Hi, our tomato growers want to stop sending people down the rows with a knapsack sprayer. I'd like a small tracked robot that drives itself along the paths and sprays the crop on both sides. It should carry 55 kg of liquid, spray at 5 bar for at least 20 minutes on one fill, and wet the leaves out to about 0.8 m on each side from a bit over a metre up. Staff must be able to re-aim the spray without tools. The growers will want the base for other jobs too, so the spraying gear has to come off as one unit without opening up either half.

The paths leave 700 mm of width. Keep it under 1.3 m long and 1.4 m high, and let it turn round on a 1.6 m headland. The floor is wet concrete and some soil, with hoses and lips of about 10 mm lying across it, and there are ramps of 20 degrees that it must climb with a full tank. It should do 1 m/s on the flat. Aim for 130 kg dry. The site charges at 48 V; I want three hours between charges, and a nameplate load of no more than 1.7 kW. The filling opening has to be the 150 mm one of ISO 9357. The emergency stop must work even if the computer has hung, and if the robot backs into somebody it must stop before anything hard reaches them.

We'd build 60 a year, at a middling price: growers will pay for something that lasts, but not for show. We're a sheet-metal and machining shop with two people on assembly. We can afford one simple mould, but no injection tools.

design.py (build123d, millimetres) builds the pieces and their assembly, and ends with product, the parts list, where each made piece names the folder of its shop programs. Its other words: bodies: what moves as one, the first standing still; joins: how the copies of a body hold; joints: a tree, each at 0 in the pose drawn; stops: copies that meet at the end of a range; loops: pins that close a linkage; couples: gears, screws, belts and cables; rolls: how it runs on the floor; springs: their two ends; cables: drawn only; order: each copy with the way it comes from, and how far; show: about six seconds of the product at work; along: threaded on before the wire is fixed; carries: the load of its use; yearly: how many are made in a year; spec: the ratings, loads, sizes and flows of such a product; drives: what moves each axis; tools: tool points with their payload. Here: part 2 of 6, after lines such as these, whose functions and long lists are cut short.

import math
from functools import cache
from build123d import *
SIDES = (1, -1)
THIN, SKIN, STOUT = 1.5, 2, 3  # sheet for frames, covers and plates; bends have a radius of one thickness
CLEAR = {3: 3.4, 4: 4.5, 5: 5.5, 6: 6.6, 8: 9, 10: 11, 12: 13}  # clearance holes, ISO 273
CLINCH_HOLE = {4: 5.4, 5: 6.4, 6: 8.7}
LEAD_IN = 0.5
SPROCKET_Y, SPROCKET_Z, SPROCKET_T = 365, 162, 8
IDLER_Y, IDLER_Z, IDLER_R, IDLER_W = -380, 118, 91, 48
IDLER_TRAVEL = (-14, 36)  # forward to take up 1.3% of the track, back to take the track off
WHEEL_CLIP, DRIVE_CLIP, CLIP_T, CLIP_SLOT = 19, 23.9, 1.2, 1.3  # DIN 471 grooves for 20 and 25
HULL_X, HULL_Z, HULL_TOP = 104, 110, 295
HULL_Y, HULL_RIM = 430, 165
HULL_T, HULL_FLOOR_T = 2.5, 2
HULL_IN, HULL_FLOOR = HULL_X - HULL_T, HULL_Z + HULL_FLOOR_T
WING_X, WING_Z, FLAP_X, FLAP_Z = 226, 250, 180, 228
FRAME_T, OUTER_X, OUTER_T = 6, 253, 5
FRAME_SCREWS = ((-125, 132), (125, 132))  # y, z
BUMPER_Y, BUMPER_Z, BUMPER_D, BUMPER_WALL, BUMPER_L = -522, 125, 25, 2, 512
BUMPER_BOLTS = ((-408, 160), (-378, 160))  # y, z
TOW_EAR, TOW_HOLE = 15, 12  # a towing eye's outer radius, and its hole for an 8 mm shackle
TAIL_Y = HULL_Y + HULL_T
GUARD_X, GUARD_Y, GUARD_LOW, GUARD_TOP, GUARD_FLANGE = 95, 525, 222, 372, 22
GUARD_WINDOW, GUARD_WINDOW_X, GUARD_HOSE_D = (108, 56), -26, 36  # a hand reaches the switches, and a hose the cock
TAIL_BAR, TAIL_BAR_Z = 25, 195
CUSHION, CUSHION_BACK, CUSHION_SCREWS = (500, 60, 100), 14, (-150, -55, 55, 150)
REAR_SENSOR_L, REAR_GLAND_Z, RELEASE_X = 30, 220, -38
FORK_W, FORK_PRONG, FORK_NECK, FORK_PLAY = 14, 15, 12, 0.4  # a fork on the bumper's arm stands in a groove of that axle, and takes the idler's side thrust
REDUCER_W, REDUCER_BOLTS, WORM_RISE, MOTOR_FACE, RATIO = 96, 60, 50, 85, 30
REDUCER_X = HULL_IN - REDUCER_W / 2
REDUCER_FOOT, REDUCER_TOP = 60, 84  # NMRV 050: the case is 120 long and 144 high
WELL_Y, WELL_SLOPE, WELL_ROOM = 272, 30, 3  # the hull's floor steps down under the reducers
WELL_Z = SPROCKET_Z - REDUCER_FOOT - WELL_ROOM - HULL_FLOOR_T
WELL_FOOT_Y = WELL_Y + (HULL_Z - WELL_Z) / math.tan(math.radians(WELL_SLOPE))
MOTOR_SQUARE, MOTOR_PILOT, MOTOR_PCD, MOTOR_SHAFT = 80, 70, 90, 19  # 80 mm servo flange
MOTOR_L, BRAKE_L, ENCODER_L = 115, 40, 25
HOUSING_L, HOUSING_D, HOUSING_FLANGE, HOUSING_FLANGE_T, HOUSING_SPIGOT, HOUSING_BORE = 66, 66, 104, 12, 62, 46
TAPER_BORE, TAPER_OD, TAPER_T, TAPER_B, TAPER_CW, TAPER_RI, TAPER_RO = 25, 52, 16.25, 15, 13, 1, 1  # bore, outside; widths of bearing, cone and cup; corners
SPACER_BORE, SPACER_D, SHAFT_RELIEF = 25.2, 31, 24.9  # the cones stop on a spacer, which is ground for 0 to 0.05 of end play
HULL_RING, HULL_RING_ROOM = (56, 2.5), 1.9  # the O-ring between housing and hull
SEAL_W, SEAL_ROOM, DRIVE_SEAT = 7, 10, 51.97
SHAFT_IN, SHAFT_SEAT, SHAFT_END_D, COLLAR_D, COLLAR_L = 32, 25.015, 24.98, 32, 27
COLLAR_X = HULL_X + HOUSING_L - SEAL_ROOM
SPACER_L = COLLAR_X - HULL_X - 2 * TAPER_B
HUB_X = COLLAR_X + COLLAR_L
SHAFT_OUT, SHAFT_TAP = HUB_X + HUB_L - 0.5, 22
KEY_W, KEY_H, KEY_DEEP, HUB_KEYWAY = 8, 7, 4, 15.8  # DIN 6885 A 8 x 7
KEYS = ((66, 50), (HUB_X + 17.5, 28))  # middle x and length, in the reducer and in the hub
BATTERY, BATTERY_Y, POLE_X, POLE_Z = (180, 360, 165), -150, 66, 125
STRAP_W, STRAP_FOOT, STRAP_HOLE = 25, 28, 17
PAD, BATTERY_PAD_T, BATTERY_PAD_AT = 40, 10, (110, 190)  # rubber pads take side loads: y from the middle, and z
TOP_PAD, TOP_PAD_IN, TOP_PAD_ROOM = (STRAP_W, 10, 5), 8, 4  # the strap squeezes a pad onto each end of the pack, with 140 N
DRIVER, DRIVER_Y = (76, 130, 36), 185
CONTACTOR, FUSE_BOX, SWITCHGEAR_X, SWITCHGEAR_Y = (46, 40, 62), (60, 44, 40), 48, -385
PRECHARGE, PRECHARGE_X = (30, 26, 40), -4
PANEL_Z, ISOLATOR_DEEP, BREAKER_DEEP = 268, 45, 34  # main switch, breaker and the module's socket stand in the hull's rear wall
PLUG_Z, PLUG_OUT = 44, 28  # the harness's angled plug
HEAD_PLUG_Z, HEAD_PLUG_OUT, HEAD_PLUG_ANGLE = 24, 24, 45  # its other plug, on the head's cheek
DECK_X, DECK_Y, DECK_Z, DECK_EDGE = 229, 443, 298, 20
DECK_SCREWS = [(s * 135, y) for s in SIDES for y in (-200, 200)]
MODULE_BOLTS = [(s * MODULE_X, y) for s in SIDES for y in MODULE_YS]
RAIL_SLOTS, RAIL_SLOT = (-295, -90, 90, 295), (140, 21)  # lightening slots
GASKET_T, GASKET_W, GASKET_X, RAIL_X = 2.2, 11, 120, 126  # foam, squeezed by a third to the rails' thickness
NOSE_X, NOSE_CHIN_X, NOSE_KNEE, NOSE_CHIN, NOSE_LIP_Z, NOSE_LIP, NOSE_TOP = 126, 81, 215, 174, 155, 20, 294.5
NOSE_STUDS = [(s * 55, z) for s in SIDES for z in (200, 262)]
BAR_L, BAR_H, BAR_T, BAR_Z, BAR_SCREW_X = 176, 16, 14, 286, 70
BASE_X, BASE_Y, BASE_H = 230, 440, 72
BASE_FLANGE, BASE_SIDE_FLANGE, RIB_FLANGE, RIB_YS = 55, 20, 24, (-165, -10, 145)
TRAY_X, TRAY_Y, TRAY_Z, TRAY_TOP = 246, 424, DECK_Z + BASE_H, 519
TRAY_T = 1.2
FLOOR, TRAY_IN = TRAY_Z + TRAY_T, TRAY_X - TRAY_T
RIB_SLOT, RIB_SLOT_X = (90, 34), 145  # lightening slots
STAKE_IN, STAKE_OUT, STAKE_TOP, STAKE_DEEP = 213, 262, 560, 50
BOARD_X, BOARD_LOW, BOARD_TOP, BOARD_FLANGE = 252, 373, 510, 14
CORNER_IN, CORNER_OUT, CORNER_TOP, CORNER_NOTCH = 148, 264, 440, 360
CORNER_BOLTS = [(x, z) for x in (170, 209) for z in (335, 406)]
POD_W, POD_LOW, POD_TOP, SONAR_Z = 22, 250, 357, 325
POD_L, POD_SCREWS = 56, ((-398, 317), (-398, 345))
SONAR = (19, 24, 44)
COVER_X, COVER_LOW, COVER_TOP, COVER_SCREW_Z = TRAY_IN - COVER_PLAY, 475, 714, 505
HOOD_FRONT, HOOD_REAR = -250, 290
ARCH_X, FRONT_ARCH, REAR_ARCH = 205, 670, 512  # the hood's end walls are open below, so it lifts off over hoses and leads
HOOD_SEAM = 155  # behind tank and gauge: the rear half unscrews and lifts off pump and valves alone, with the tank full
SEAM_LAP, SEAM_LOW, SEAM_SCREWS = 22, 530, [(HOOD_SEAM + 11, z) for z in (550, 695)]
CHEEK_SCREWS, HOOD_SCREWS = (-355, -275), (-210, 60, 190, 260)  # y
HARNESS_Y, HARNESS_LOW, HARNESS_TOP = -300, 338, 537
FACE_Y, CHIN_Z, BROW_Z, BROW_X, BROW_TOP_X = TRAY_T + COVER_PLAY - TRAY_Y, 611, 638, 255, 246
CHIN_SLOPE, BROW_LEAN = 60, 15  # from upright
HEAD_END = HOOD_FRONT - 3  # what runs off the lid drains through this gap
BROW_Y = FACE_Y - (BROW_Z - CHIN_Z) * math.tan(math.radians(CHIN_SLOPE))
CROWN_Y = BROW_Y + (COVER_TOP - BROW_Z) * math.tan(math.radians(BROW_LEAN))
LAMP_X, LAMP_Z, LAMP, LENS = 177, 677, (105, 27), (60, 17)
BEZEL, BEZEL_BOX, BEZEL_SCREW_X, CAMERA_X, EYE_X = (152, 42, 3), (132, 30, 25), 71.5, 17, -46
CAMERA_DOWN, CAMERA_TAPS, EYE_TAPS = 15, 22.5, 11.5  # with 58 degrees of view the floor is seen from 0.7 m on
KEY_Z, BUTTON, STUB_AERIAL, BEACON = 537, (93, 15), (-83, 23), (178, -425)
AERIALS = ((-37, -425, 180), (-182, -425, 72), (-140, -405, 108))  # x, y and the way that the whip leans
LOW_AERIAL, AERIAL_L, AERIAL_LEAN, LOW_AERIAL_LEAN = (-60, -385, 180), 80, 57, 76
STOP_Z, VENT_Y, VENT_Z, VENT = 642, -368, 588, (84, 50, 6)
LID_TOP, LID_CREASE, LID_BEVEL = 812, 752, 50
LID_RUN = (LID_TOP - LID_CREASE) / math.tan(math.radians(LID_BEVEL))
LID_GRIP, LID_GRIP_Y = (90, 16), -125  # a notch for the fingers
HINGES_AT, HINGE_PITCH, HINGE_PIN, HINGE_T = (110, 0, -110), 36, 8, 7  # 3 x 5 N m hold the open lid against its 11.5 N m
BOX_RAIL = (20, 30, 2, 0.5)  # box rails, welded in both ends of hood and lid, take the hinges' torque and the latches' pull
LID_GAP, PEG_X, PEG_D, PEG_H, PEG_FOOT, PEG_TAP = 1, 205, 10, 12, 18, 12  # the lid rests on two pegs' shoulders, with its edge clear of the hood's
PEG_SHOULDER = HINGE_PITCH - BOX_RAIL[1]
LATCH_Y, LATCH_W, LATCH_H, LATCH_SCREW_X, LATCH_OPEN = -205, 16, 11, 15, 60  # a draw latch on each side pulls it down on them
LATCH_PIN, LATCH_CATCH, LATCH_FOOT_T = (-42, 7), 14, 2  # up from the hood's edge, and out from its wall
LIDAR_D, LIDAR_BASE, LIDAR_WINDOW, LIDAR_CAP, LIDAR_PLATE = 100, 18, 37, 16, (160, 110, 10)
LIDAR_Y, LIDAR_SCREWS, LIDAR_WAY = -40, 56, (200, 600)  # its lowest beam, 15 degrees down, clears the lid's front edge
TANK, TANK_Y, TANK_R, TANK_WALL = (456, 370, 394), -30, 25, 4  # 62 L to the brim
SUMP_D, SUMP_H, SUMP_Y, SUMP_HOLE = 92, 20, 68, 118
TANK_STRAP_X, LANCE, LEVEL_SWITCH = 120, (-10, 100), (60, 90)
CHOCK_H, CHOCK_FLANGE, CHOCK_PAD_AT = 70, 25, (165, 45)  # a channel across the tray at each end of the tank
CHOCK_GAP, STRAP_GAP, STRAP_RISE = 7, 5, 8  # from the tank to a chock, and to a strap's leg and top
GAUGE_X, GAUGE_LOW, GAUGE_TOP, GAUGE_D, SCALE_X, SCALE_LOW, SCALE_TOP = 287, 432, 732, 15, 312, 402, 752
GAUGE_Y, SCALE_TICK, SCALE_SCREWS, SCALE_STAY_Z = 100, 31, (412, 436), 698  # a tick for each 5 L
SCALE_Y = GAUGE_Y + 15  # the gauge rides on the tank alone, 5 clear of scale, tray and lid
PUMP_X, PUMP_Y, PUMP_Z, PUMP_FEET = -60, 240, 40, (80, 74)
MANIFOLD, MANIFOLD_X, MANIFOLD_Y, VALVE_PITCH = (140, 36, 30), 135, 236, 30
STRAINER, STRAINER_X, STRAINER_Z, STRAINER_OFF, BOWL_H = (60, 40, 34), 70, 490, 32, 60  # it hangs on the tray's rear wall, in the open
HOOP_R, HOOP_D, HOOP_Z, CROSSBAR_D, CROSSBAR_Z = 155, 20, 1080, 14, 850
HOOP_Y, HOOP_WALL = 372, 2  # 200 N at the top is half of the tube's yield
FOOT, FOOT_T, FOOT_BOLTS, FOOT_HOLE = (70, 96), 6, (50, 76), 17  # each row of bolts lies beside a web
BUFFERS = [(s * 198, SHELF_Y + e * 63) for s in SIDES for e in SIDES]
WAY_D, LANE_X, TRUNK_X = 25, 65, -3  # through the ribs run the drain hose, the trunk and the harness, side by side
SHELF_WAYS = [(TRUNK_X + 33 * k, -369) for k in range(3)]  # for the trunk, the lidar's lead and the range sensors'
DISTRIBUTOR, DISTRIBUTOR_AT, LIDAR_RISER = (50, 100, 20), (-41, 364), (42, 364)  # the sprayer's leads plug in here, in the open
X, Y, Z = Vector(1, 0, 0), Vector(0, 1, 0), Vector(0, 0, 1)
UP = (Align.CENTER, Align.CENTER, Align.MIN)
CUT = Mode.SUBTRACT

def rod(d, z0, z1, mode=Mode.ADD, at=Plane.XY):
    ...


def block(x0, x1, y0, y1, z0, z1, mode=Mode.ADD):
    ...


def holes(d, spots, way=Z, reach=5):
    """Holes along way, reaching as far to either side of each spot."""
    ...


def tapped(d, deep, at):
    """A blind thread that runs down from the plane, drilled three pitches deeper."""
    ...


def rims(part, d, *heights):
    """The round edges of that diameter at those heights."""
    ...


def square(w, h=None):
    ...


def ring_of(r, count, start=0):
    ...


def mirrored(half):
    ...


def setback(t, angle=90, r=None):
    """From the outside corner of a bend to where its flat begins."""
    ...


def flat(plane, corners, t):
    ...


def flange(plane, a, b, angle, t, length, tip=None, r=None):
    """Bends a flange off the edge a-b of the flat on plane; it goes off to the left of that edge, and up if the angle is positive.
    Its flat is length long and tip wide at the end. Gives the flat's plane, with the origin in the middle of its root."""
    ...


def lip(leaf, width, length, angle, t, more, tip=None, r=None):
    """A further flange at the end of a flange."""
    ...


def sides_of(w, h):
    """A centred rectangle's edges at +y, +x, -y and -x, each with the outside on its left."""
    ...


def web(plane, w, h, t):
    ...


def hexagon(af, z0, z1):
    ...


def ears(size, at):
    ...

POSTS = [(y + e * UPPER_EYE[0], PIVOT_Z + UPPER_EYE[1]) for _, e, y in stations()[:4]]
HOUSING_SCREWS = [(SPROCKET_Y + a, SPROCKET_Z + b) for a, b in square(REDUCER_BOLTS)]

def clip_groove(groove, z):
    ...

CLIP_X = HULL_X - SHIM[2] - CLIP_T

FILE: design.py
def make_drive_shaft():
    """z is the distance from the robot's middle; the keys face +x."""
    with BuildPart() as shaft:
        rod(SHAFT_END_D, SHAFT_IN, SHAFT_OUT)
        rod(SHAFT_SEAT, HULL_X, COLLAR_X)  # m6 for the bearings, ground
        rod(COLLAR_D, HULL_X + TAPER_T, COLLAR_X - TAPER_T, CUT)
        rod(SHAFT_RELIEF, HULL_X + TAPER_T, COLLAR_X - TAPER_T)
        rod(COLLAR_D, COLLAR_X, HUB_X)  # the seal runs here, ground
        chamfer(rims(shaft, SHAFT_END_D, SHAFT_IN, SHAFT_OUT) + rims(shaft, COLLAR_D, COLLAR_X, HUB_X), LEAD_IN)
        clip_groove(DRIVE_CLIP, CLIP_X)
        for z, length in KEYS:
            with BuildSketch(Plane((TAPER_BORE / 2 - KEY_DEEP, 0, z), Z, X)):
                SlotOverall(length, KEY_W)
            extrude(amount=KEY_H, mode=CUT)
        tapped(10, SHAFT_TAP, Plane.XY.offset(SHAFT_OUT))
    return shaft.part


def make_cone_spacer():
    with BuildPart() as spacer:
        rod(SPACER_D, 0, SPACER_L)
        rod(SPACER_BORE, 0, SPACER_L, CUT)
        chamfer(rims(spacer, SPACER_BORE, SPACER_L), LEAD_IN)
    return spacer.part


def make_shaft_housing():
    """z = 0 bears on the hull's wall; the bearing seats are N7."""
    with BuildPart() as housing:
        rod(HULL_RING[0], 0, HULL_RING_ROOM)
        rod(HOUSING_SPIGOT, HULL_RING_ROOM, FRAME_T)
        rod(HOUSING_FLANGE, FRAME_T, FRAME_T + HOUSING_FLANGE_T)
        rod(HOUSING_D, FRAME_T, HOUSING_L)
        rod(HOUSING_BORE, 0, HOUSING_L, CUT)
        rod(DRIVE_SEAT, 0, TAPER_T, CUT)
        rod(DRIVE_SEAT, HOUSING_L - SEAL_ROOM - TAPER_T, HOUSING_L, CUT)
        chamfer(rims(housing, DRIVE_SEAT, 0, HOUSING_L) + rims(housing, HOUSING_SPIGOT, HULL_RING_ROOM) + rims(housing, HOUSING_D, HOUSING_L), LEAD_IN)
        holes(CLEAR[8], square(REDUCER_BOLTS), reach=HOUSING_L)
    return housing.part


WORM = Plane((0, -MOTOR_FACE, WORM_RISE), X, Y)
MOTOR_SCREWS = ring_of(MOTOR_PCD / 2, 4, 45)


def make_reducer_housing():
    """The output axis is x, and the motor comes from -y."""
    with BuildPart() as case:
        block(-42, 42, -REDUCER_FOOT, REDUCER_FOOT, -REDUCER_FOOT, REDUCER_TOP)
        fillet(case.edges().filter_by(Axis.X), 5)
        block(-REDUCER_W / 2, REDUCER_W / 2, -40, 40, -40, 40)
        rod(60, 0, 40, at=WORM)
        with Locations(WORM):
            Box(MOTOR_SQUARE, MOTOR_SQUARE, 12, align=UP)
        rod(80, -20, 20, CUT, Plane.YZ)
        holes(40.2, [(0, 0, 0)], X, REDUCER_W)
        rod(MOTOR_PILOT, 0, 4, CUT, WORM)
        rod(32.2, 0, 42, CUT, WORM)
        rod(24.2, 0, 120, CUT, WORM)
        rod(36.2, 119.8, 130.2, CUT, WORM)
        holes(8, [(s * REDUCER_W / 2, a, b) for s in SIDES for a, b in square(REDUCER_BOLTS)], X, 18)
        holes(6, [(a, -MOTOR_FACE, WORM_RISE + b) for a, b in MOTOR_SCREWS], Y, 12)
    return case.part


def make_reducer_input():
    with BuildPart() as worm:
        rod(32, 5, 41.8, at=WORM)
        rod(24, 41.8, 120, at=WORM)
        rod(36, 120, 130, at=WORM)  # the thrust bearing
        rod(MOTOR_SHAFT, 5, 38, CUT, WORM)
        block(-3, 3, 5 - MOTOR_FACE, 38 - MOTOR_FACE, WORM_RISE, WORM_RISE + 12.3, CUT)
    return worm.part


def make_reducer_output():
    with BuildPart() as wheel:
        rod(40, 1 - REDUCER_W / 2, REDUCER_W / 2 - 1, at=Plane.YZ)
        rod(75, -19.8, 19.8, at=Plane.YZ)
        holes(TAPER_BORE, [(0, 0, 0)], X, REDUCER_W)
        block(-REDUCER_W, REDUCER_W, 0, HUB_KEYWAY, -KEY_W / 2, KEY_W / 2, CUT)
    return wheel.part


def make_motor_stator():
    """The flange lies on z = 0 and the shaft points along z."""
    with BuildPart() as stator:
        with BuildSketch():
            RectangleRounded(MOTOR_SQUARE, MOTOR_SQUARE, 5)
        extrude(amount=-MOTOR_L)
        with Locations(*[(1.1 * a, 1.1 * b, -MOTOR_L) for a, b in MOTOR_SCREWS]):
            Box(19, 19, MOTOR_L - 8, align=UP, mode=CUT)
        rod(MOTOR_PILOT - 0.03, 0, 3)
        holes(CLEAR[6], MOTOR_SCREWS, reach=8)
        rod(MOTOR_SHAFT + 0.1, -MOTOR_L, 3, CUT)
        rod(43, 14 - MOTOR_L, -16, CUT)
    return stator.part


def make_motor_rotor():
    with BuildPart() as rotor:
        rod(MOTOR_SHAFT, -MOTOR_L, 35)
        rod(42, 14.2 - MOTOR_L, -16.2)
        rod(12, 8 - MOTOR_L - BRAKE_L - ENCODER_L, -MOTOR_L)
        block(-3, 3, 0, 12, 8, 33)  # 6 x 6 key
    return rotor.part


def make_motor_brake():
    with BuildPart() as brake:
        rod(76, -MOTOR_L - BRAKE_L, -MOTOR_L)
        chamfer(rims(brake, 76, -MOTOR_L - BRAKE_L), 2)
        rod(19.5, -MOTOR_L - BRAKE_L, -MOTOR_L, CUT)
    return brake.part


def make_motor_encoder():
    end = -MOTOR_L - BRAKE_L - ENCODER_L
    with BuildPart() as encoder:
        rod(58, end, end + ENCODER_L)
        fillet(rims(encoder, 58, end), 4)
        rod(12.4, end + 6, end + ENCODER_L, CUT)
    return encoder.part


# Hull and deck

HULL_TAPS = [p for s in SIDES for p in ears(DRIVER, (s * REDUCER_X, DRIVER_Y))] + ears(CONTACTOR, (-SWITCHGEAR_X, SWITCHGEAR_Y)) + ears(FUSE_BOX, (SWITCHGEAR_X, SWITCHGEAR_Y)) + ears(PRECHARGE, (PRECHARGE_X, SWITCHGEAR_Y))
BATTERY_SCREWS = [(0, BATTERY_Y + s * (BATTERY[1] / 2 + STRAP_HOLE)) for s in SIDES]
BAR_SCREWS = [(s * BAR_SCREW_X, BAR_Z) for s in SIDES]


def make_hull_floor():
    """Two bends lower its rear end under the reducers' feet."""
    t, half = HULL_FLOOR_T, math.tan(math.radians(WELL_SLOPE / 2))
    ramp = (HULL_Z - WELL_Z) / math.sin(math.radians(WELL_SLOPE)) - 3 * t * half
    with BuildPart() as floor:
        level = Plane.XY.offset(HULL_Z)
        flat(level, mirrored([(HULL_IN, -HULL_Y), (HULL_IN, WELL_Y - t * half)]), t)
        leaf = lip(level, 2 * HULL_IN, WELL_Y - t * half, -WELL_SLOPE, t, ramp)
        lip(leaf, 2 * HULL_IN, ramp, WELL_SLOPE, t, HULL_Y - WELL_FOOT_Y - setback(t, WELL_SLOPE))
        holes(5, [(*p, HULL_Z) for p in HULL_TAPS + BATTERY_SCREWS])  # flush M5 studs close these
    return floor.part


def make_hull_side(s):
    """A wall, with a rim that is folded outward and carries the deck."""
    top = HULL_TOP - setback(HULL_T)
    with BuildPart() as side:
        wall = Plane((s * HULL_IN, 0, 0), Y * s, X * s)
        flat(wall, [(s * y, z) for y, z in ((-HULL_Y, HULL_Z), (WELL_Y, HULL_Z), (WELL_FOOT_Y, WELL_Z), (HULL_Y, WELL_Z), (HULL_Y, top), (-HULL_Y, top))], HULL_T)
        lip(wall, 2 * HULL_Y, top, 90, HULL_T, HULL_RIM - HULL_IN - setback(HULL_T))
        on_wall = lambda spots: [(s * HULL_X, y, z) for y, z in spots]
        holes(CLEAR[8], on_wall([*POSTS, *HOUSING_SCREWS, *BUMPER_BOLTS]), X)
        holes(CLEAR[12], on_wall(FRAME_SCREWS), X)
        holes(40, on_wall([(SPROCKET_Y, SPROCKET_Z)]), X)
        holes(CLEAR[8], [(*p, HULL_TOP) for p in MODULE_BOLTS])
        holes(CLINCH_HOLE[6], [(*p, HULL_TOP) for p in DECK_SCREWS])
    return side.part


def make_hull_left():
    return make_hull_side(1)


def make_hull_right():
    return make_hull_side(-1)


def make_hull_front():
    """Its wings keep mud off the springs."""
    with BuildPart() as wall:
        with BuildSketch() as outline:
            Polygon(*mirrored([(HULL_X, HULL_Z), (HULL_X, WING_Z), (FLAP_X - 10, WING_Z), (FLAP_X, FLAP_Z), (WING_X, FLAP_Z), (WING_X, HULL_TOP)]), align=None)
            fillet(outline.vertices(), 4)
        extrude(amount=HULL_T)
        holes(CLEAR[6], NOSE_STUDS)
        holes(CLEAR[4], BAR_SCREWS)
        holes(12.2, [(0, BAR_Z)])
    return wall.part


def make_hull_rear():
    with BuildPart() as wall:
        with BuildSketch() as outline:
            Polygon(*mirrored([(HULL_X, WELL_Z), (HULL_X, HULL_TOP - 45), (HULL_RIM, HULL_TOP - 12), (HULL_RIM, HULL_TOP)]), align=None)
            fillet(outline.vertices(), 4)
        extrude(amount=HULL_T)
        for d, x in ((12.3, -LANE_X), (12.3, RELEASE_X), (32.4, 0), (20.4, LANE_X)):
            holes(d, [(x, PANEL_Z)])
        holes(16.4, [(0, REAR_GLAND_Z)])
    return wall.part


def make_gasket():
    """Sticks under the deck, and runs inside all its screws: on the rims, and centred on the end walls."""
    long = 2 * HULL_Y + HULL_T
    with BuildPart() as gasket:
        with BuildSketch():
            RectangleRounded(2 * GASKET_X, long + GASKET_W, 5)
            RectangleRounded(2 * (GASKET_X - GASKET_W), long - GASKET_W, 3, mode=CUT)
        extrude(amount=GASKET_T)
    return gasket.part


def make_deck_rail():
    """Lies on the hull's rim, so that the bolts clamp steel and not the gasket."""
    with BuildPart() as rail:
        with BuildSketch():
            with Locations(((RAIL_X + HULL_RIM) / 2, 0)):
                RectangleRounded(HULL_RIM - RAIL_X, 2 * HULL_Y, 3)
                with Locations(*[(0, y) for y in RAIL_SLOTS]):
                    SlotOverall(*RAIL_SLOT, rotation=90, mode=CUT)
        extrude(amount=THIN)
        holes(CLEAR[8], MODULE_BOLTS)
        holes(CLEAR[6], DECK_SCREWS)
    return rail.part


def make_module_socket():
    with BuildPart() as socket:
        rod(20, -12, 14)
        hexagon(26, 0, 4)
    return socket.part


def make_module_plug():
    """Its coupling ring screws onto the socket; the harness leaves along x."""
    with BuildPart() as plug:
        rod(26, 4, PLUG_Z + 11)
        fillet(rims(plug, 26, PLUG_Z + 11), 6)
        rod(30, 4, 20)
        rod(18, 0, PLUG_OUT, at=Plane((0, 0, PLUG_Z), z_dir=X))
        rod(20, 4, 15, CUT)
    return plug.part


HEAD_BOOT = Plane(Location((0, 0, HEAD_PLUG_Z), (0, HEAD_PLUG_ANGLE, 0)))


def make_head_plug():
    """The same coupling, with a slanted boot; the harness leaves toward x."""
    with BuildPart() as plug:
        rod(20, 4, HEAD_PLUG_Z + 7)
        fillet(rims(plug, 20, HEAD_PLUG_Z + 7), 5)
        rod(28, 4, 19)
        rod(15, 0, HEAD_PLUG_OUT, at=HEAD_BOOT)
        rod(20, 4, 15, CUT)
    return plug.part


def make_main_switch():
    with BuildPart() as switch:
        add(panel_device(32, ISOLATOR_DEEP, 40, 6, 2))
        rod(14.1, -10, 6, CUT)
    return switch.part


def make_main_switch_knob():
    with BuildPart() as knob:
        block(-18, 18, -5, 5, 14, 34)
        fillet(knob.edges(), 2)
        rod(14, -10, 18)
    return knob.part


def make_breaker():
    return panel_device(12, BREAKER_DEEP, 16, 16, 5)


def make_pad(t):
    with BuildPart() as pad:
        with BuildSketch():
            RectangleRounded(PAD, PAD, 4)
        extrude(amount=t)
        chamfer(pad.edges().group_by(Axis.Z)[-1], 3)
    return pad.part


def make_deck():
    """The edge is left open over the light bar and over the rear panel, so the deck lifts off with no lead on it."""
    t, back, notch = THIN, setback(THIN), BAR_L / 2 + 2
    with BuildPart() as deck:
        top = Plane((0, 0, DECK_Z), X, -Z)
        edges = web(top, 2 * (DECK_X - back), 2 * (DECK_Y - back), t)
        ends = [half for a, b in edges[::2] for half in ((a, (math.copysign(notch, a[0]), a[1])), ((math.copysign(notch, b[0]), b[1]), b))]
        for edge in edges[1::2] + ends:
            flange(top, *edge, 90, t, DECK_EDGE - back)
        holes(CLEAR[8], [(*p, DECK_Z) for p in MODULE_BOLTS])
        holes(CLEAR[6], [(*p, DECK_Z) for p in DECK_SCREWS])
    return deck.part


def make_nose_plate():
    with BuildPart() as nose:
        flat(Plane.XY, mirrored([(NOSE_CHIN_X, NOSE_LIP_Z), (NOSE_CHIN_X, NOSE_CHIN), (NOSE_X, NOSE_KNEE), (NOSE_X, NOSE_TOP)]), THIN)
        flange(Plane.XY, (NOSE_CHIN_X, NOSE_LIP_Z), (-NOSE_CHIN_X, NOSE_LIP_Z), 45, THIN, NOSE_LIP)
        holes(6, NOSE_STUDS)
        holes(CLEAR[4], BAR_SCREWS)
        holes(12.2, [(0, BAR_Z)])
    return nose.part


def make_light_bar():
    with BuildPart() as bar:
        with BuildSketch():
            SlotOverall(BAR_L, BAR_H)
        extrude(amount=BAR_T)
        fillet(bar.edges().group_by(Axis.Z)[-1], 3)
        holes(4, [(s * BAR_SCREW_X, 0) for s in SIDES], reach=9)
        rod(12, -8, 0)  # the lead's rubber bush, which closes the hole in the hull
    return bar.part


def make_bumper():
    with BuildPart() as tube:
        rod(BUMPER_D, -BUMPER_L / 2, BUMPER_L / 2)
        rod(BUMPER_D - 2 * BUMPER_WALL, -BUMPER_L / 2, BUMPER_L / 2, CUT)
    return tube.part


def towing_eye(x, y):
    """In a plate's sketch: an ear with its hole."""
    with Locations((x, y)):
        Circle(TOW_EAR)
        Circle(TOW_HOLE / 2, mode=CUT)


def make_bumper_arm():
    """The fork under its bolts is open to the rear: slid right back, the idler's axle leaves it and comes out sideways."""
    (front, z), (rear, _) = BUMPER_BOLTS
    mouth, low = rear + 16, IDLER_Z - FORK_W / 2 - FORK_PRONG
    with BuildPart() as arm:
        with BuildSketch() as outline:
            Polygon((BUMPER_Y - 19, BUMPER_Z - 19), (BUMPER_Y + 14, BUMPER_Z - 19), (front - 16, z - 18), (front - 10, low), (mouth, low), (mouth, z + 14), (front - 26, z + 14), (BUMPER_Y - 19, BUMPER_Z + 17), align=None)
            fillet([v for v in outline.vertices() if v.X < rear or v.Y > z], 13)
            SlotCenterPoint((mouth, IDLER_Z), (IDLER_Y + IDLER_TRAVEL[0], IDLER_Z), FORK_W, mode=CUT)
            fillet([v for v in outline.vertices() if v.X > rear and v.Y < IDLER_Z + FORK_W], 3)
            towing_eye(BUMPER_Y + 8, BUMPER_Z + 30)
        extrude(amount=FRAME_T / 2, both=True)
        holes(BUMPER_D + 0.3, [(BUMPER_Y, BUMPER_Z)])
        holes(CLEAR[8], BUMPER_BOLTS)
    return arm.part


def box_tube(w, h, wall, r, length):
    """Along x, about its middle."""
    with BuildSketch(Plane.YZ) as section:
        RectangleRounded(w, h, r)
        if r > wall:
            RectangleRounded(w - 2 * wall, h - 2 * wall, r - wall, mode=CUT)
        else:
            Rectangle(w - 2 * wall, h - 2 * wall, mode=CUT)
    extrude(section.sketch, length / 2, both=True)


def make_guard_arm():
    """Is welded to the hull's rear wall beside a side wall, and stays clear of the deck's edge. The tail bar lies in its notch."""
    low, knee, clear, top = TAIL_BAR_Z - TAIL_BAR, DECK_Z - DECK_EDGE - 18, DECK_Y + 12, GUARD_TOP + 4
    with BuildPart() as arm:
        with BuildSketch() as outline:
            Polygon((TAIL_Y, low), (GUARD_Y, low), (GUARD_Y, top), (clear, top), (clear, knee + 12), (TAIL_Y, knee), align=None)
            fillet([v for v in outline.vertices() if v.X > TAIL_Y + 1], 4)
            with Locations((GUARD_Y, TAIL_BAR_Z)):
                Rectangle(2 * TAIL_BAR, TAIL_BAR + 0.3, mode=CUT)
            with Locations(((TAIL_Y + GUARD_Y - TAIL_BAR) / 2, (low + knee) / 2)):
                SlotOverall(56, 36, rotation=90, mode=CUT)
            towing_eye(GUARD_Y + 10, PANEL_Z)  # a line from here passes over the bumper
        extrude(amount=HULL_T / 2, both=True)
    return arm.part


def make_rear_guard():
    """A channel between the arms, behind cock, plug and switches. It is open above, where the cock is worked and the module lifts out."""
    back = setback(SKIN)
    with BuildPart() as guard:
        face = Plane((0, GUARD_Y, (GUARD_LOW + GUARD_TOP) / 2), X, -Y)
        for edge in web(face, 2 * GUARD_X, GUARD_TOP - GUARD_LOW - 2 * back, SKIN)[::2]:
            flange(face, *edge, 90, SKIN, GUARD_FLANGE - back)
        with BuildSketch(Plane((GUARD_WINDOW_X, GUARD_Y, PANEL_Z), X, -Y)):
            RectangleRounded(*GUARD_WINDOW, 12)
        extrude(amount=SKIN, mode=CUT)
        holes(GUARD_HOSE_D, [(-LANE_X, GUARD_Y, BASE_MID)], Y)
        holes(22.4, [(0, GUARD_Y, BASE_MID)], Y)
    return guard.part


TAIL_SECTION = (TAIL_BAR, TAIL_BAR, BUMPER_WALL, 2 * BUMPER_WALL)
TAIL_WAY = 12  # the bumper's lead passes both walls; its screws' heads pass the front one, and clamp the rear one alone


def make_tail_bar():
    with BuildPart() as bar:
        box_tube(*TAIL_SECTION, CUSHION[0])
        holes(TAIL_WAY, [(0, 0, 0)], Y, TAIL_BAR)
        holes(TAIL_WAY, [(x, -TAIL_BAR / 2, 0) for x in CUSHION_SCREWS], Y)
        holes(CLEAR[6], [(x, TAIL_BAR / 2, 0) for x in CUSHION_SCREWS], Y)
    return bar.part


def make_bumper_carrier():
    """The safety bumper's profile; its back lies on z = 0."""
    with BuildPart() as carrier:
        Box(*CUSHION[:2], CUSHION_BACK, align=UP)
        holes(6, [(x, 0) for x in CUSHION_SCREWS], reach=CUSHION_BACK - 2)
        rod(10, -TAIL_BAR - 2, 0)  # the lead's sleeve
    return carrier.part


def make_bumper_cushion():
    with BuildPart() as cushion:
        with Locations((0, 0, CUSHION_BACK)):
            Box(*CUSHION[:2], CUSHION[2] - CUSHION_BACK, align=UP)
        fillet(cushion.edges().filter_by(Axis.X).group_by(Axis.Z)[-1], 22)
    return cushion.part


def make_rear_sensor():
    return panel_device(22, REAR_SENSOR_L, 26, 3, 1)


def make_battery():
    w, length, high = BATTERY
    with BuildPart() as pack:
        Box(w, length, high, align=UP)
        fillet(pack.edges().filter_by(Axis.X), 3)
        for s in SIDES:
            rod(16, 0, 8, at=Plane((s * POLE_X, -length / 2, POLE_Z), X, -Y))  # terminal
    return pack.part


def strap(length, high, r):
    """A hoop over something of that length and height, with a foot at each end."""
    top, leg = Plane((0, 0, high + THIN), X, -Z), high - r - setback(THIN)
    for edge in web(top, STRAP_W, length - 2 * r, THIN)[::2]:
        lip(flange(top, *edge, 90, THIN, leg, r=r), STRAP_W, leg, -90, THIN, STRAP_FOOT - setback(THIN))


def make_battery_strap():
    with BuildPart() as band:
        strap(BATTERY[1], BATTERY[2] + TOP_PAD_ROOM, THIN)
        holes(CLEAR[5], [(x, y - BATTERY_Y) for x, y in BATTERY_SCREWS])
    return band.part


def make_battery_top_pad():
    with BuildPart() as pad:
        Box(*TOP_PAD, align=UP)
    return pad.part


# Red module: base frame, tray and front board

HOOP_LEGS = [(s * HOOP_R, HOOP_Y) for s in SIDES]
FOOT_SCREWS = [(x + a, y + b) for x, y in HOOP_LEGS for a, b in square(*FOOT_BOLTS)]
FOOT_FRONT, FOOT_REAR = [p for p in FOOT_SCREWS if p[1] < HOOP_Y], [p for p in FOOT_SCREWS if p[1] > HOOP_Y]
TANK_SCREWS = [(s * TANK_STRAP_X, TANK_Y + e * (TANK[1] / 2 + STRAP_GAP + STRAP_HOLE)) for s in SIDES for e in SIDES]
PUMP_SCREWS = [(PUMP_X + a, PUMP_Y + b) for a, b in square(*PUMP_FEET)]
MANIFOLD_SCREWS = [(MANIFOLD_X + s * (MANIFOLD[0] / 2 - 6), MANIFOLD_Y) for s in SIDES]
DISTRIBUTOR_SCREWS = [(DISTRIBUTOR_AT[0] + b, DISTRIBUTOR_AT[1]) for _, b in ears(DISTRIBUTOR, (0, 0))]
FLOOR_NUTS, FLOOR_WAYS = PUMP_SCREWS + MANIFOLD_SCREWS + DISTRIBUTOR_SCREWS, [*SHELF_WAYS, LIDAR_RISER]
STRAINER_SCREWS = [(STRAINER_X + s * 18, TRAY_Y, STRAINER_Z) for s in SIDES]
RIB_WAYS = [(x, -RIB_FLANGE / 2, DECK_Z + BASE_H / 2) for x in (-LANE_X, 0, LANE_X)]
SCALE_FOOT_Y = SCALE_Y + 18
FOOT_RIB_Y = HOOP_Y - FOOT_BOLTS[1] / 2 + 10 - RIB_FLANGE / 2  # the last rib is turned round, and carries the hoop
BASE_MID = DECK_Z + BASE_H / 2


def cross_member(y, way, wide=BASE_FLANGE):
    """A channel across the base with its web at y and its flanges toward way; the web runs on into the side members."""
    back = setback(THIN)
    long, short, h = BASE_X - THIN, BASE_X - BASE_SIDE_FLANGE - 0.5, BASE_H / 2 - back
    face = Plane((0, y, BASE_MID), X * -way, Y * way)
    flat(face, mirrored([(short, -h), (short, 2 - h), (long, 2 - h), (long, h - 2), (short, h - 2), (short, h)]), THIN)
    for edge in sides_of(2 * short, 2 * h)[::2]:
        flange(face, *edge, 90, THIN, wide - back)
    holes(CLEAR[8], [(*p, DECK_Z) for p in MODULE_BOLTS])


def make_base_front():
    with BuildPart() as member:
        cross_member(-BASE_Y, 1)
        holes(13, [(*p, TRAY_Z) for p in BUFFERS])  # room for the tray's nuts
        holes(CLEAR[8], [(s * x, -BASE_Y, z) for s in SIDES for x, z in CORNER_BOLTS], Y)
    return member.part


def make_base_rib():
    with BuildPart() as member:
        cross_member(-RIB_FLANGE / 2, 1, RIB_FLANGE)
        holes(WAY_D, RIB_WAYS, Y)
        with BuildSketch(Plane((0, -RIB_FLANGE / 2, BASE_MID), -X, Y)):
            with GridLocations(2 * RIB_SLOT_X, 0, 2, 1):
                SlotOverall(*RIB_SLOT)
        extrude(amount=THIN, mode=CUT)
        holes(CLINCH_HOLE[6], [(x, FOOT_RIB_Y - y, TRAY_Z) for x, y in FOOT_FRONT])
    return member.part


def make_base_rear():
    with BuildPart() as member:
        cross_member(BASE_Y, -1)
        holes(WAY_D, [(LANE_X, BASE_Y, BASE_MID)], Y)
        holes(21.4, [(-LANE_X, BASE_Y, BASE_MID)], Y)  # the drain cock's G1/2
        holes(CLINCH_HOLE[6], [(*p, TRAY_Z) for p in FOOT_REAR])
    return member.part


SONAR_WAY = (-BASE_Y + 18, SONAR_Z)


def make_base_side(s):
    back = setback(THIN)
    with BuildPart() as member:
        face = Plane((s * BASE_X, 0, BASE_MID), Y, X * -s)
        for edge in web(face, 2 * BASE_Y, BASE_H - 2 * back, THIN)[::2]:
            flange(face, *edge, 90, THIN, BASE_SIDE_FLANGE - back)
        holes(CLINCH_HOLE[5], [(s * BASE_X, *p) for p in POD_SCREWS], X)
        holes(14, [(s * BASE_X, *SONAR_WAY)], X)  # the sensor's plug passes
        if s > 0:
            holes(WAY_D, [(BASE_X, HARNESS_Y, HARNESS_LOW)], X)
    return member.part


def make_base_side_left():
    return make_base_side(1)


def make_base_side_right():
    return make_base_side(-1)


def make_tray():
    """Its corners stay open, and drain a spill clear of the deck."""
    back = setback(TRAY_T)
    with BuildPart() as tray:
        floor = Plane.XY.offset(TRAY_Z)
        for edge in web(floor, 2 * (TRAY_X - back), 2 * (TRAY_Y - back), TRAY_T):
            flange(floor, *edge, 90, TRAY_T, TRAY_TOP - TRAY_Z - back)
        for d, spots in ((WAY_D, [*FLOOR_WAYS, (TRUNK_X, DISTRIBUTOR_AT[1])]), (SUMP_HOLE, [(-LANE_X, SUMP_Y)]), (CLEAR[6], FOOT_SCREWS), (CLINCH_HOLE[6], BUFFERS), (CLINCH_HOLE[5], FLOOR_NUTS)):
            holes(d, [(*p, TRAY_Z) for p in spots])
        holes(CLEAR[5], [(s * TRAY_X, y, COVER_SCREW_Z) for s in SIDES for y in CHEEK_SCREWS + HOOD_SCREWS], X)
        holes(24, [(-TRAY_X, GAUGE_Y, GAUGE_LOW)], X)
        holes(CLEAR[5], STRAINER_SCREWS, Y)
        holes(CLINCH_HOLE[5], [(-TRAY_X, SCALE_FOOT_Y, z) for z in SCALE_SCREWS], X)
    return tray.part

def make_tank_chock():
    """Its web faces the tank at y = 0 and is welded to the tray's walls; spills run round its lower corners. The straps stand on its upper flange."""
    back, long = setback(THIN), TRAY_IN
    short, top = long - 10, CHOCK_H - back
    with BuildPart() as chock:
        face = Plane((0, 0, 0), -X, Y)
        flat(face, mirrored([(short, back), (short, 15), (long, 15), (long, top)]), THIN)
        for edge in (((-long, top), (long, top)), ((short, back), (-short, back))):
            flange(face, *edge, 90, THIN, CHOCK_FLANGE - back)
        holes(CLINCH_HOLE[5], [(s * TANK_STRAP_X, STRAP_GAP + STRAP_HOLE - CHOCK_GAP, CHOCK_H) for s in SIDES])
    return chock.part


def make_corner_post():
    """Wraps a corner of the tray, whose outside lies at x = 0, y = 0; drawn about half its height."""
    back, high, out = setback(THIN), STAKE_TOP - TRAY_Z, STAKE_OUT - TRAY_X
    with BuildPart() as post:
        side = Plane((out, STAKE_DEEP / 2 - THIN, 0), Z, -X)
        rear, _, front, _ = web(side, high, STAKE_DEEP - 2 * back, THIN)
        flange(side, *front, 90, THIN, STAKE_OUT - STAKE_IN - back)
        flange(side, *rear, 90, THIN, out - back)
    return post.part


def make_front_board():
    back = setback(THIN)
    with BuildPart() as board:
        face = Plane((0, -BASE_Y, (BOARD_LOW + BOARD_TOP) / 2), -X, Y)
        for edge in web(face, 2 * BOARD_X, BOARD_TOP - BOARD_LOW - 2 * back, THIN)[::2]:
            flange(face, *edge, 90, THIN, BOARD_FLANGE - back)
        holes(CLEAR[8], [(s * x, -BASE_Y, z) for s in SIDES for x, z in CORNER_BOLTS], Y)
    return board.part


def make_corner_plate():
    middle = (CORNER_IN + BASE_X) / 2
    with BuildPart() as plate:
        with BuildSketch() as outline:
            Polygon((CORNER_IN, DECK_Z + 0.5), (BASE_X, DECK_Z + 0.5), (BASE_X, CORNER_NOTCH), (CORNER_OUT, CORNER_NOTCH), (CORNER_OUT, CORNER_TOP), (CORNER_IN, CORNER_TOP), align=None)
            fillet(outline.vertices(), 3)
            with Locations((middle, DECK_Z - 53)):
                Circle(60, mode=CUT)
        extrude(amount=STOUT / 2, both=True)
        holes(CLEAR[8], CORNER_BOLTS)
    return plate.part


def make_pod(s):
    """x = 0 lies on the base frame's side, y = 0 at its front."""
    w, deep, high = SONAR
    with BuildPart() as pod:
        with BuildSketch(Plane.XZ) as outline:
            Polygon(*[(s * x, z) for x, z in ((0, POD_LOW), (9, POD_LOW), (POD_W, POD_LOW + 32), (POD_W, POD_TOP), (0, POD_TOP))][::s], align=None)
            fillet([v for v in outline.vertices() if abs(v.X) > 1], 4)
        extrude(amount=POD_L, dir=Y)
        block(0, s * (w + 0.3), 3, 3.4 + deep, SONAR_Z - high / 2 - 0.2, SONAR_Z + high / 2 + 0.2, CUT)
        block(0, s * (w - 0.7), 0, 3, SONAR_Z - high / 2 + 1.8, SONAR_Z + high / 2 - 1.8, CUT)
        block(0, s * 6, 4, POD_L - 4, POD_LOW + 6, SONAR_Z - high / 2 - 5, CUT)
        holes(CLEAR[5], [(0, y + BASE_Y, z) for y, z in POD_SCREWS], X, POD_W)
        holes(10, [(s * POD_W, y + BASE_Y, z) for y, z in POD_SCREWS], X, 7)
    return pod.part


def make_pod_left():
    return make_pod(1)


def make_pod_right():
    return make_pod(-1)


def make_sonar():
    w, deep, high = SONAR
    with BuildPart() as sensor:
        block(0, w, 3.1, 3.1 + deep, -high / 2, high / 2)
        block(0, w - 1, 0, 3.1, 2 - high / 2, high / 2 - 2)
        holes(12, [(w / 2, 0, s * 10) for s in SIDES], Y, 0.5)
        rod(8, -6, 0, at=Plane((0, SONAR_WAY[0] + BASE_Y, 0), z_dir=X))  # the lead's relief
    return sensor.part


# Covers

def hood_half(y, way, arch):
    """An end wall at y that stands on the tray's floor, and two side walls that run to the seam."""
    back = setback(SKIN)
    w, face = COVER_X - back, Plane((0, y, 0), X * -way, Y * way)
    flat(face, mirrored([(w - 4, FLOOR), (w - 4, COVER_LOW), (w, COVER_LOW), (w, COVER_TOP)]), SKIN)
    with BuildSketch(face) as opening:
        with Locations((0, FLOOR)):
            RectangleRounded(2 * ARCH_X, 2 * (arch - FLOOR), 25)
    extrude(opening.sketch, SKIN, mode=CUT)
    for edge in (((w, COVER_TOP), (w, COVER_LOW)), ((-w, COVER_LOW), (-w, COVER_TOP))):
        flange(face, *edge, 90, SKIN, abs(HOOD_SEAM - y) - back)
    holes(CLINCH_HOLE[5], [(s * COVER_X, at, COVER_SCREW_Z) for s in SIDES for at in HOOD_SCREWS], X)


LATCH_SPOTS, KEEPER_SPOTS = [[(LATCH_Y + e * LATCH_SCREW_X, COVER_TOP + up) for e in SIDES] for up in (LATCH_PIN[0], LATCH_CATCH)]


def make_hood_front():
    with BuildPart() as hood:
        hood_half(HOOD_FRONT, 1, FRONT_ARCH)
        holes(CLINCH_HOLE[5], [(-COVER_X, SCALE_FOOT_Y, SCALE_STAY_Z)], X)
        holes(CLINCH_HOLE[4], [(s * COVER_X, *p) for s in SIDES for p in LATCH_SPOTS], X)
    return hood.part


HINGE_XS = [x + e * HINGE_PITCH / 2 for x in HINGES_AT for e in SIDES]


def make_hood_rear():
    with BuildPart() as hood:
        hood_half(HOOD_REAR, -1, REAR_ARCH)
        holes(CLINCH_HOLE[6], [(x, HOOD_REAR, COVER_TOP - HINGE_PITCH / 2) for x in HINGE_XS], Y)
        holes(CLEAR[6], [(s * COVER_X, *p) for s in SIDES for p in SEAM_SCREWS], X)  # M5, with play for the folds
    return hood.part


def make_seam_strip():
    """Is welded inside the front half's edge; the rear half is screwed to it."""
    with BuildPart() as strip:
        with BuildSketch():
            with Locations((HOOD_SEAM + SEAM_LAP, SEAM_LOW)):
                RectangleRounded(SEAM_LAP + 12, COVER_TOP - SEAM_LOW - 2, 4, align=(Align.MAX, Align.MIN))
        extrude(amount=SKIN / 2, both=True)
        holes(CLINCH_HOLE[5], SEAM_SCREWS)
    return strip.part


HOOD_RAIL_L, LID_RAIL_L = 2 * (COVER_X - setback(SKIN)), 2 * (COVER_X - SKIN)
NUT_ROOM, PEG_HOLE = 14, PEG_D + 1


def box_rail(length):
    """Its +y wall lies on the cover's end wall, with room for the hinges' nuts. The pegs, or their screws' heads, pass its lower wall."""
    box_tube(*BOX_RAIL, length)
    holes(NUT_ROOM, [(x, BOX_RAIL[0] / 2, 0) for x in HINGE_XS], Y)
    holes(PEG_HOLE, [(s * PEG_X, 0, -BOX_RAIL[1] / 2) for s in SIDES])


def make_hood_rail():
    with BuildPart() as rail:
        box_rail(HOOD_RAIL_L)
        holes(CLEAR[6], [(s * PEG_X, 0, BOX_RAIL[1] / 2) for s in SIDES])  # M5, with play to line the pegs up with the lid
    return rail.part


def make_lid_rail():
    """Its ends are welded to the lid's side skirts."""
    with BuildPart() as rail:
        box_rail(LID_RAIL_L)
    return rail.part


PEG_TIP, PEG_TAPER = 7, 8


def make_lid_peg():
    """Stands on the hood's front rail; its cone finds the hole in the lid's rail, which comes to rest on the shoulder."""
    top = PEG_SHOULDER + PEG_H
    with BuildPart() as peg:
        with BuildSketch(Plane.XZ):
            Polygon((0, 0), (PEG_FOOT / 2, 0), (PEG_FOOT / 2, PEG_SHOULDER), (PEG_D / 2, PEG_SHOULDER), (PEG_D / 2, top - PEG_TAPER), (PEG_TIP / 2, top), (0, top), align=None)
        revolve(axis=Axis.Z)
        tapped(5, PEG_TAP, Plane((0, 0, 0), X, -Z))
    return peg.part


# An over-centre draw latch: z = 0 lies on the wall and y = 0 at the hood's edge. Its lever and sprung hook are drawn as one piece
LATCH_AXIS = Plane((0, *LATCH_PIN), z_dir=X)


def latch_foot(y):
    with BuildSketch(Plane((0, y, 0))) as foot:
        RectangleRounded(2 * LATCH_SCREW_X + 10, 16, 3)
        with GridLocations(2 * LATCH_SCREW_X, 0, 2, 1):
            Circle(CLEAR[4] / 2, mode=CUT)
    extrude(foot.sketch, LATCH_FOOT_T)


def make_latch_base():
    with BuildPart() as base:
        latch_foot(LATCH_PIN[0])
        for s in SIDES:
            block(s * (LATCH_W / 2 + 0.1), s * (LATCH_W / 2 + 2), LATCH_PIN[0] - 5, LATCH_PIN[0] + 5, 0, LATCH_H)
        rod(4, -LATCH_W / 2 - 1, LATCH_W / 2 + 1, at=LATCH_AXIS)
    return base.part


def make_latch_hook():
    w = LATCH_W / 2
    with BuildPart() as hook:
        block(-w, w, LATCH_PIN[0], LATCH_CATCH + 10, LATCH_H - 2, LATCH_H)
        block(-w, w, LATCH_PIN[0] - 3.5, -10, 3.5, LATCH_H)
        fillet(hook.edges().filter_by(Axis.X).group_by(Axis.Y)[0], 3)
        block(-w, w, LATCH_CATCH, LATCH_CATCH + 3, 4, LATCH_H)
        rod(4.1, -w, w, CUT, LATCH_AXIS)
    return hook.part


def make_latch_keeper():
    with BuildPart() as keeper:
        latch_foot(LATCH_CATCH)
        block(-LATCH_W / 2, LATCH_W / 2, LATCH_CATCH - 4, LATCH_CATCH, 0, LATCH_H - 3)
    return keeper.part


LID_Y = (HOOD_FRONT + HOOD_REAR) / 2
LIDAR_SPOTS = [(a, LIDAR_Y + b) for a, b in square(LIDAR_SCREWS)]


def make_lid():
    upper, lower = setback(SKIN, LID_BEVEL), setback(SKIN, 90 - LID_BEVEL)
    slope = (LID_TOP - LID_CREASE) / math.sin(math.radians(LID_BEVEL)) - upper - lower
    spans = (2 * COVER_X, HOOD_REAR - HOOD_FRONT)
    with BuildPart() as lid:
        top = Plane((0, LID_Y, LID_TOP), X, -Z)
        for k, edge in enumerate(web(top, *[v - 2 * (LID_RUN + upper) for v in spans], SKIN)):
            wide = spans[k % 2] - 2 * SKIN - 1.6  # the mitres stay a little open, and the rails tie the four skirts together
            lip(flange(top, *edge, LID_BEVEL, SKIN, slope, wide), wide, slope, 90 - LID_BEVEL, SKIN, LID_CREASE - COVER_TOP - LID_GAP - lower)
        holes(CLEAR[5], [(*p, LID_TOP) for p in LIDAR_SPOTS])
        holes(CLINCH_HOLE[6], [(x, HOOD_REAR, COVER_TOP + HINGE_PITCH / 2) for x in HINGE_XS], Y)
        holes(CLINCH_HOLE[4], [(s * COVER_X, *p) for s in SIDES for p in KEEPER_SPOTS], X)
        with BuildSketch(Plane.YZ.offset(-COVER_X)):
            SlotCenterPoint((GAUGE_Y, COVER_TOP), (GAUGE_Y, GAUGE_TOP), 24)
        extrude(amount=SKIN, mode=CUT)
        with BuildSketch(Plane.YZ.offset(COVER_X)):
            with Locations((LID_GRIP_Y, COVER_TOP)):
                RectangleRounded(LID_GRIP[0], 2 * LID_GRIP[1], 8)
        extrude(amount=-SKIN, mode=CUT)
    return lid.part


def hinge_leaf(side, low, high):
    """Torque hinge 60 x 60: the leaves' backs lie on z = 0, and the pin runs along y."""
    with BuildPart() as leaf:
        block(side * (HINGE_PIN + 0.3), side * 30, -30, 30, 0, HINGE_T)
        fillet(leaf.edges().filter_by(Axis.Z).sort_by(lambda e: side * e.center().X)[-2:], 3)
        block(0, side * (HINGE_PIN + 0.4), low, high, 0, HINGE_T)
        rod(2 * HINGE_PIN, low, high, at=Plane((0, 0, HINGE_PIN), z_dir=Y))
        with Locations(*[(side * HINGE_PITCH / 2, e * HINGE_PITCH / 2, HINGE_T) for e in SIDES]):
            CounterSinkHole(3.2, 6.72, counter_sink_angle=90)
        if side < 0:
            rod(8, low, 29.5, at=Plane((0, 0, HINGE_PIN), z_dir=Y))
        else:
            holes(8.04, [(0, 0, HINGE_PIN)], Y, 30)
    return leaf.part


def make_hinge_fixed():
    return hinge_leaf(-1, -30, 7.2)


def make_hinge_moving():
    return hinge_leaf(1, 7.4, 30)


def make_lidar_plate():
    with BuildPart() as plate:
        with BuildSketch():
            RectangleRounded(*LIDAR_PLATE[:2], 10)
        extrude(amount=LIDAR_PLATE[2])
        holes(8, square(LIDAR_SCREWS), reach=LIDAR_PLATE[2])
    return plate.part


def make_lidar_base():
    with BuildPart() as base:
        rod(LIDAR_D, 0, LIDAR_BASE)
        chamfer(rims(base, LIDAR_D, 0), 1.5)
        rod(11, 0, LIDAR_D / 2 + 6, at=Plane((0, 0, 7), z_dir=X))  # the lead's keyed plug, in its socket
        holes(5, square(LIDAR_SCREWS), reach=11)
    return base.part


def make_lidar_window():
    with BuildPart() as window:
        rod(LIDAR_D - 1, LIDAR_BASE, LIDAR_BASE + LIDAR_WINDOW)
    return window.part


def make_lidar_cap():
    top = LIDAR_BASE + LIDAR_WINDOW + LIDAR_CAP
    with BuildPart() as cap:
        rod(LIDAR_D, top - LIDAR_CAP, top)
        fillet(rims(cap, LIDAR_D, top), 3)
    return cap.part


# White head

LEAN = math.radians(BROW_LEAN)
BROW = Plane((0, BROW_Y + (LAMP_Z - BROW_Z) * math.tan(LEAN), LAMP_Z), X, (0, -math.cos(LEAN), math.sin(LEAN)))
CAMERA_TILT = BROW_LEAN + CAMERA_DOWN
POCKET = Plane(Location((0, 0, -SKIN / 2), (CAMERA_TILT, 0, 0)))  # the cameras' line of sight, in the bezel
SIGHT = BROW.location * POCKET.location


def on_brow(x, y, z=0):
    return BROW.from_local_coords((x, y, z))


def make_head_shell():
    t, nose, crown, tilt = SKIN, CHIN_SLOPE + BROW_LEAN, 90 - BROW_LEAN, math.radians(CAMERA_TILT)
    throat = t * math.tan(math.radians(CHIN_SLOPE / 2))
    chin = (BROW_Z - CHIN_Z) / math.cos(math.radians(CHIN_SLOPE)) - throat - setback(t, nose)
    brow = (COVER_TOP - BROW_Z) / math.cos(LEAN) - setback(t, nose) - setback(t, crown)
    with BuildPart() as shell:
        face = Plane((0, FACE_Y, 0), -X, Y)
        flat(face, mirrored([(COVER_X, COVER_LOW), (COVER_X, CHIN_Z - throat)]), t)
        leaf = lip(face, 2 * COVER_X, CHIN_Z - throat, -CHIN_SLOPE, t, chin, 2 * BROW_X)
        leaf = lip(leaf, 2 * BROW_X, chin, nose, t, brow, 2 * BROW_TOP_X)
        lip(leaf, 2 * BROW_TOP_X, brow, crown, t, HEAD_END - CROWN_Y - setback(t, crown), 2 * COVER_X)
        holes(22.3, [(0, FACE_Y, KEY_Z)], Y)
        for d, spots in ((16.3, [(s * LAMP_X, 0) for s in SIDES]), (CLEAR[3], [(s * BEZEL_SCREW_X, 0) for s in SIDES]), (12.2, [BUTTON]), (6.4, [STUB_AERIAL])):
            holes(d, [on_brow(*p) for p in spots], BROW.z_dir)
        with BuildSketch(BROW):
            RectangleRounded(BEZEL_BOX[0] + 0.6, (BEZEL_BOX[1] + 0.6) / math.cos(tilt) + t * math.tan(tilt), 2)
        extrude(amount=-t, mode=CUT)
        holes(6.4, [(x, y, COVER_TOP) for x, y, _ in (*AERIALS, LOW_AERIAL)])
        holes(12.2, [(*BEACON, COVER_TOP)])
    return shell.part


def make_cheek(s):
    """Drawn with x along the robot and y up; it lies inside the shell's end."""
    line = [Vector(p) for p in ((FACE_Y, COVER_LOW), (FACE_Y, CHIN_Z), (BROW_Y, BROW_Z), (CROWN_Y, COVER_TOP), (HEAD_END, COVER_TOP))]
    ins = [(b - a).normalized().cross(Z) for a, b in zip(line, line[1:])]
    corners = [p + (m + n) * (SKIN / (1 + m.dot(n))) for p, m, n in zip(line, ins[:1] + ins, ins + ins[-1:])]
    with BuildPart() as cheek:
        with BuildSketch() as outline:
            Polygon(*reversed([*corners, (HEAD_END, COVER_LOW)]), align=None)
            fillet(outline.vertices().sort_by(Axis.X)[:2], SKIN + 0.5)
            with Locations((VENT_Y, VENT_Z)):
                RectangleRounded(VENT[0] - 10, VENT[1] - 10, 3, mode=CUT)
        extrude(amount=SKIN / 2, both=True)
        holes(CLINCH_HOLE[5], [(y, COVER_SCREW_Z) for y in CHEEK_SCREWS])
        holes(*((20.4, [(HARNESS_Y, HARNESS_TOP)]) if s > 0 else (22.3, [(HARNESS_Y, HARNESS_TOP), (HARNESS_Y, STOP_Z)])))
    return cheek.part


def make_cheek_left():
    return make_cheek(1)


def make_cheek_right():
    return make_cheek(-1)


def make_head_back():
    """Closes the head toward the tank; it is welded all along to the crown and the cheeks."""
    with BuildPart() as back:
        with BuildSketch():
            Polygon(*mirrored([(COVER_X - SKIN, COVER_LOW), (COVER_X - SKIN, COVER_TOP - SKIN)]), align=None)
        extrude(amount=SKIN)
    return back.part


def make_vent():
    """A louvre with a filter mat and a sealing lip; four barbs hold it in the cheek."""
    w, h, t = VENT
    with BuildPart() as vent:
        with BuildSketch():
            RectangleRounded(w, h, 5)
        extrude(amount=t)
        with BuildSketch():
            RectangleRounded(w - 10.4, h - 10.4, 3)
        extrude(amount=-6)
        with GridLocations(w / 2, 0, 2, 1):
            with Locations((0, 0, -SKIN - 1.6)):
                Box(8, h - 9, 1.5, align=UP)
        block(6.7 - w / 2, w / 2 - 6.7, 6.7 - h / 2, h / 2 - 6.7, -6, 1, CUT)
        with GridLocations(0, 7, 1, 5):
            Box(w - 16, 3.5, 2 * t, mode=CUT)
    return vent.part


def make_lamp_housing():
    w, h = LAMP
    with BuildPart() as lamp:
        with BuildSketch() as outline:
            with BuildLine():
                for s in SIDES:
                    ThreePointArc((-w / 2 - 4, 0), (0, s * h / 2), (w / 2 + 4, 0))
            make_face()
            fillet(outline.vertices(), 3)
        extrude(amount=6)
        chamfer(lamp.edges().group_by(Axis.Z)[-1], 1.5)
        rod(16, -14, 0)
    return lamp.part


def make_lamp_lens():
    with BuildPart() as lens:
        with BuildSketch(Plane.XY.offset(6)):
            with Locations((-5, 0)):
                Ellipse(LENS[0] / 2, LENS[1] / 2)
        extrude(amount=2)
    return lens.part


CAMERA_SCREWS = [(x - s * taps, 0) for x, taps in ((CAMERA_X, CAMERA_TAPS), (EYE_X, EYE_TAPS)) for s in SIDES]
CAMERA_FLOOR = 3 - BEZEL_BOX[2]
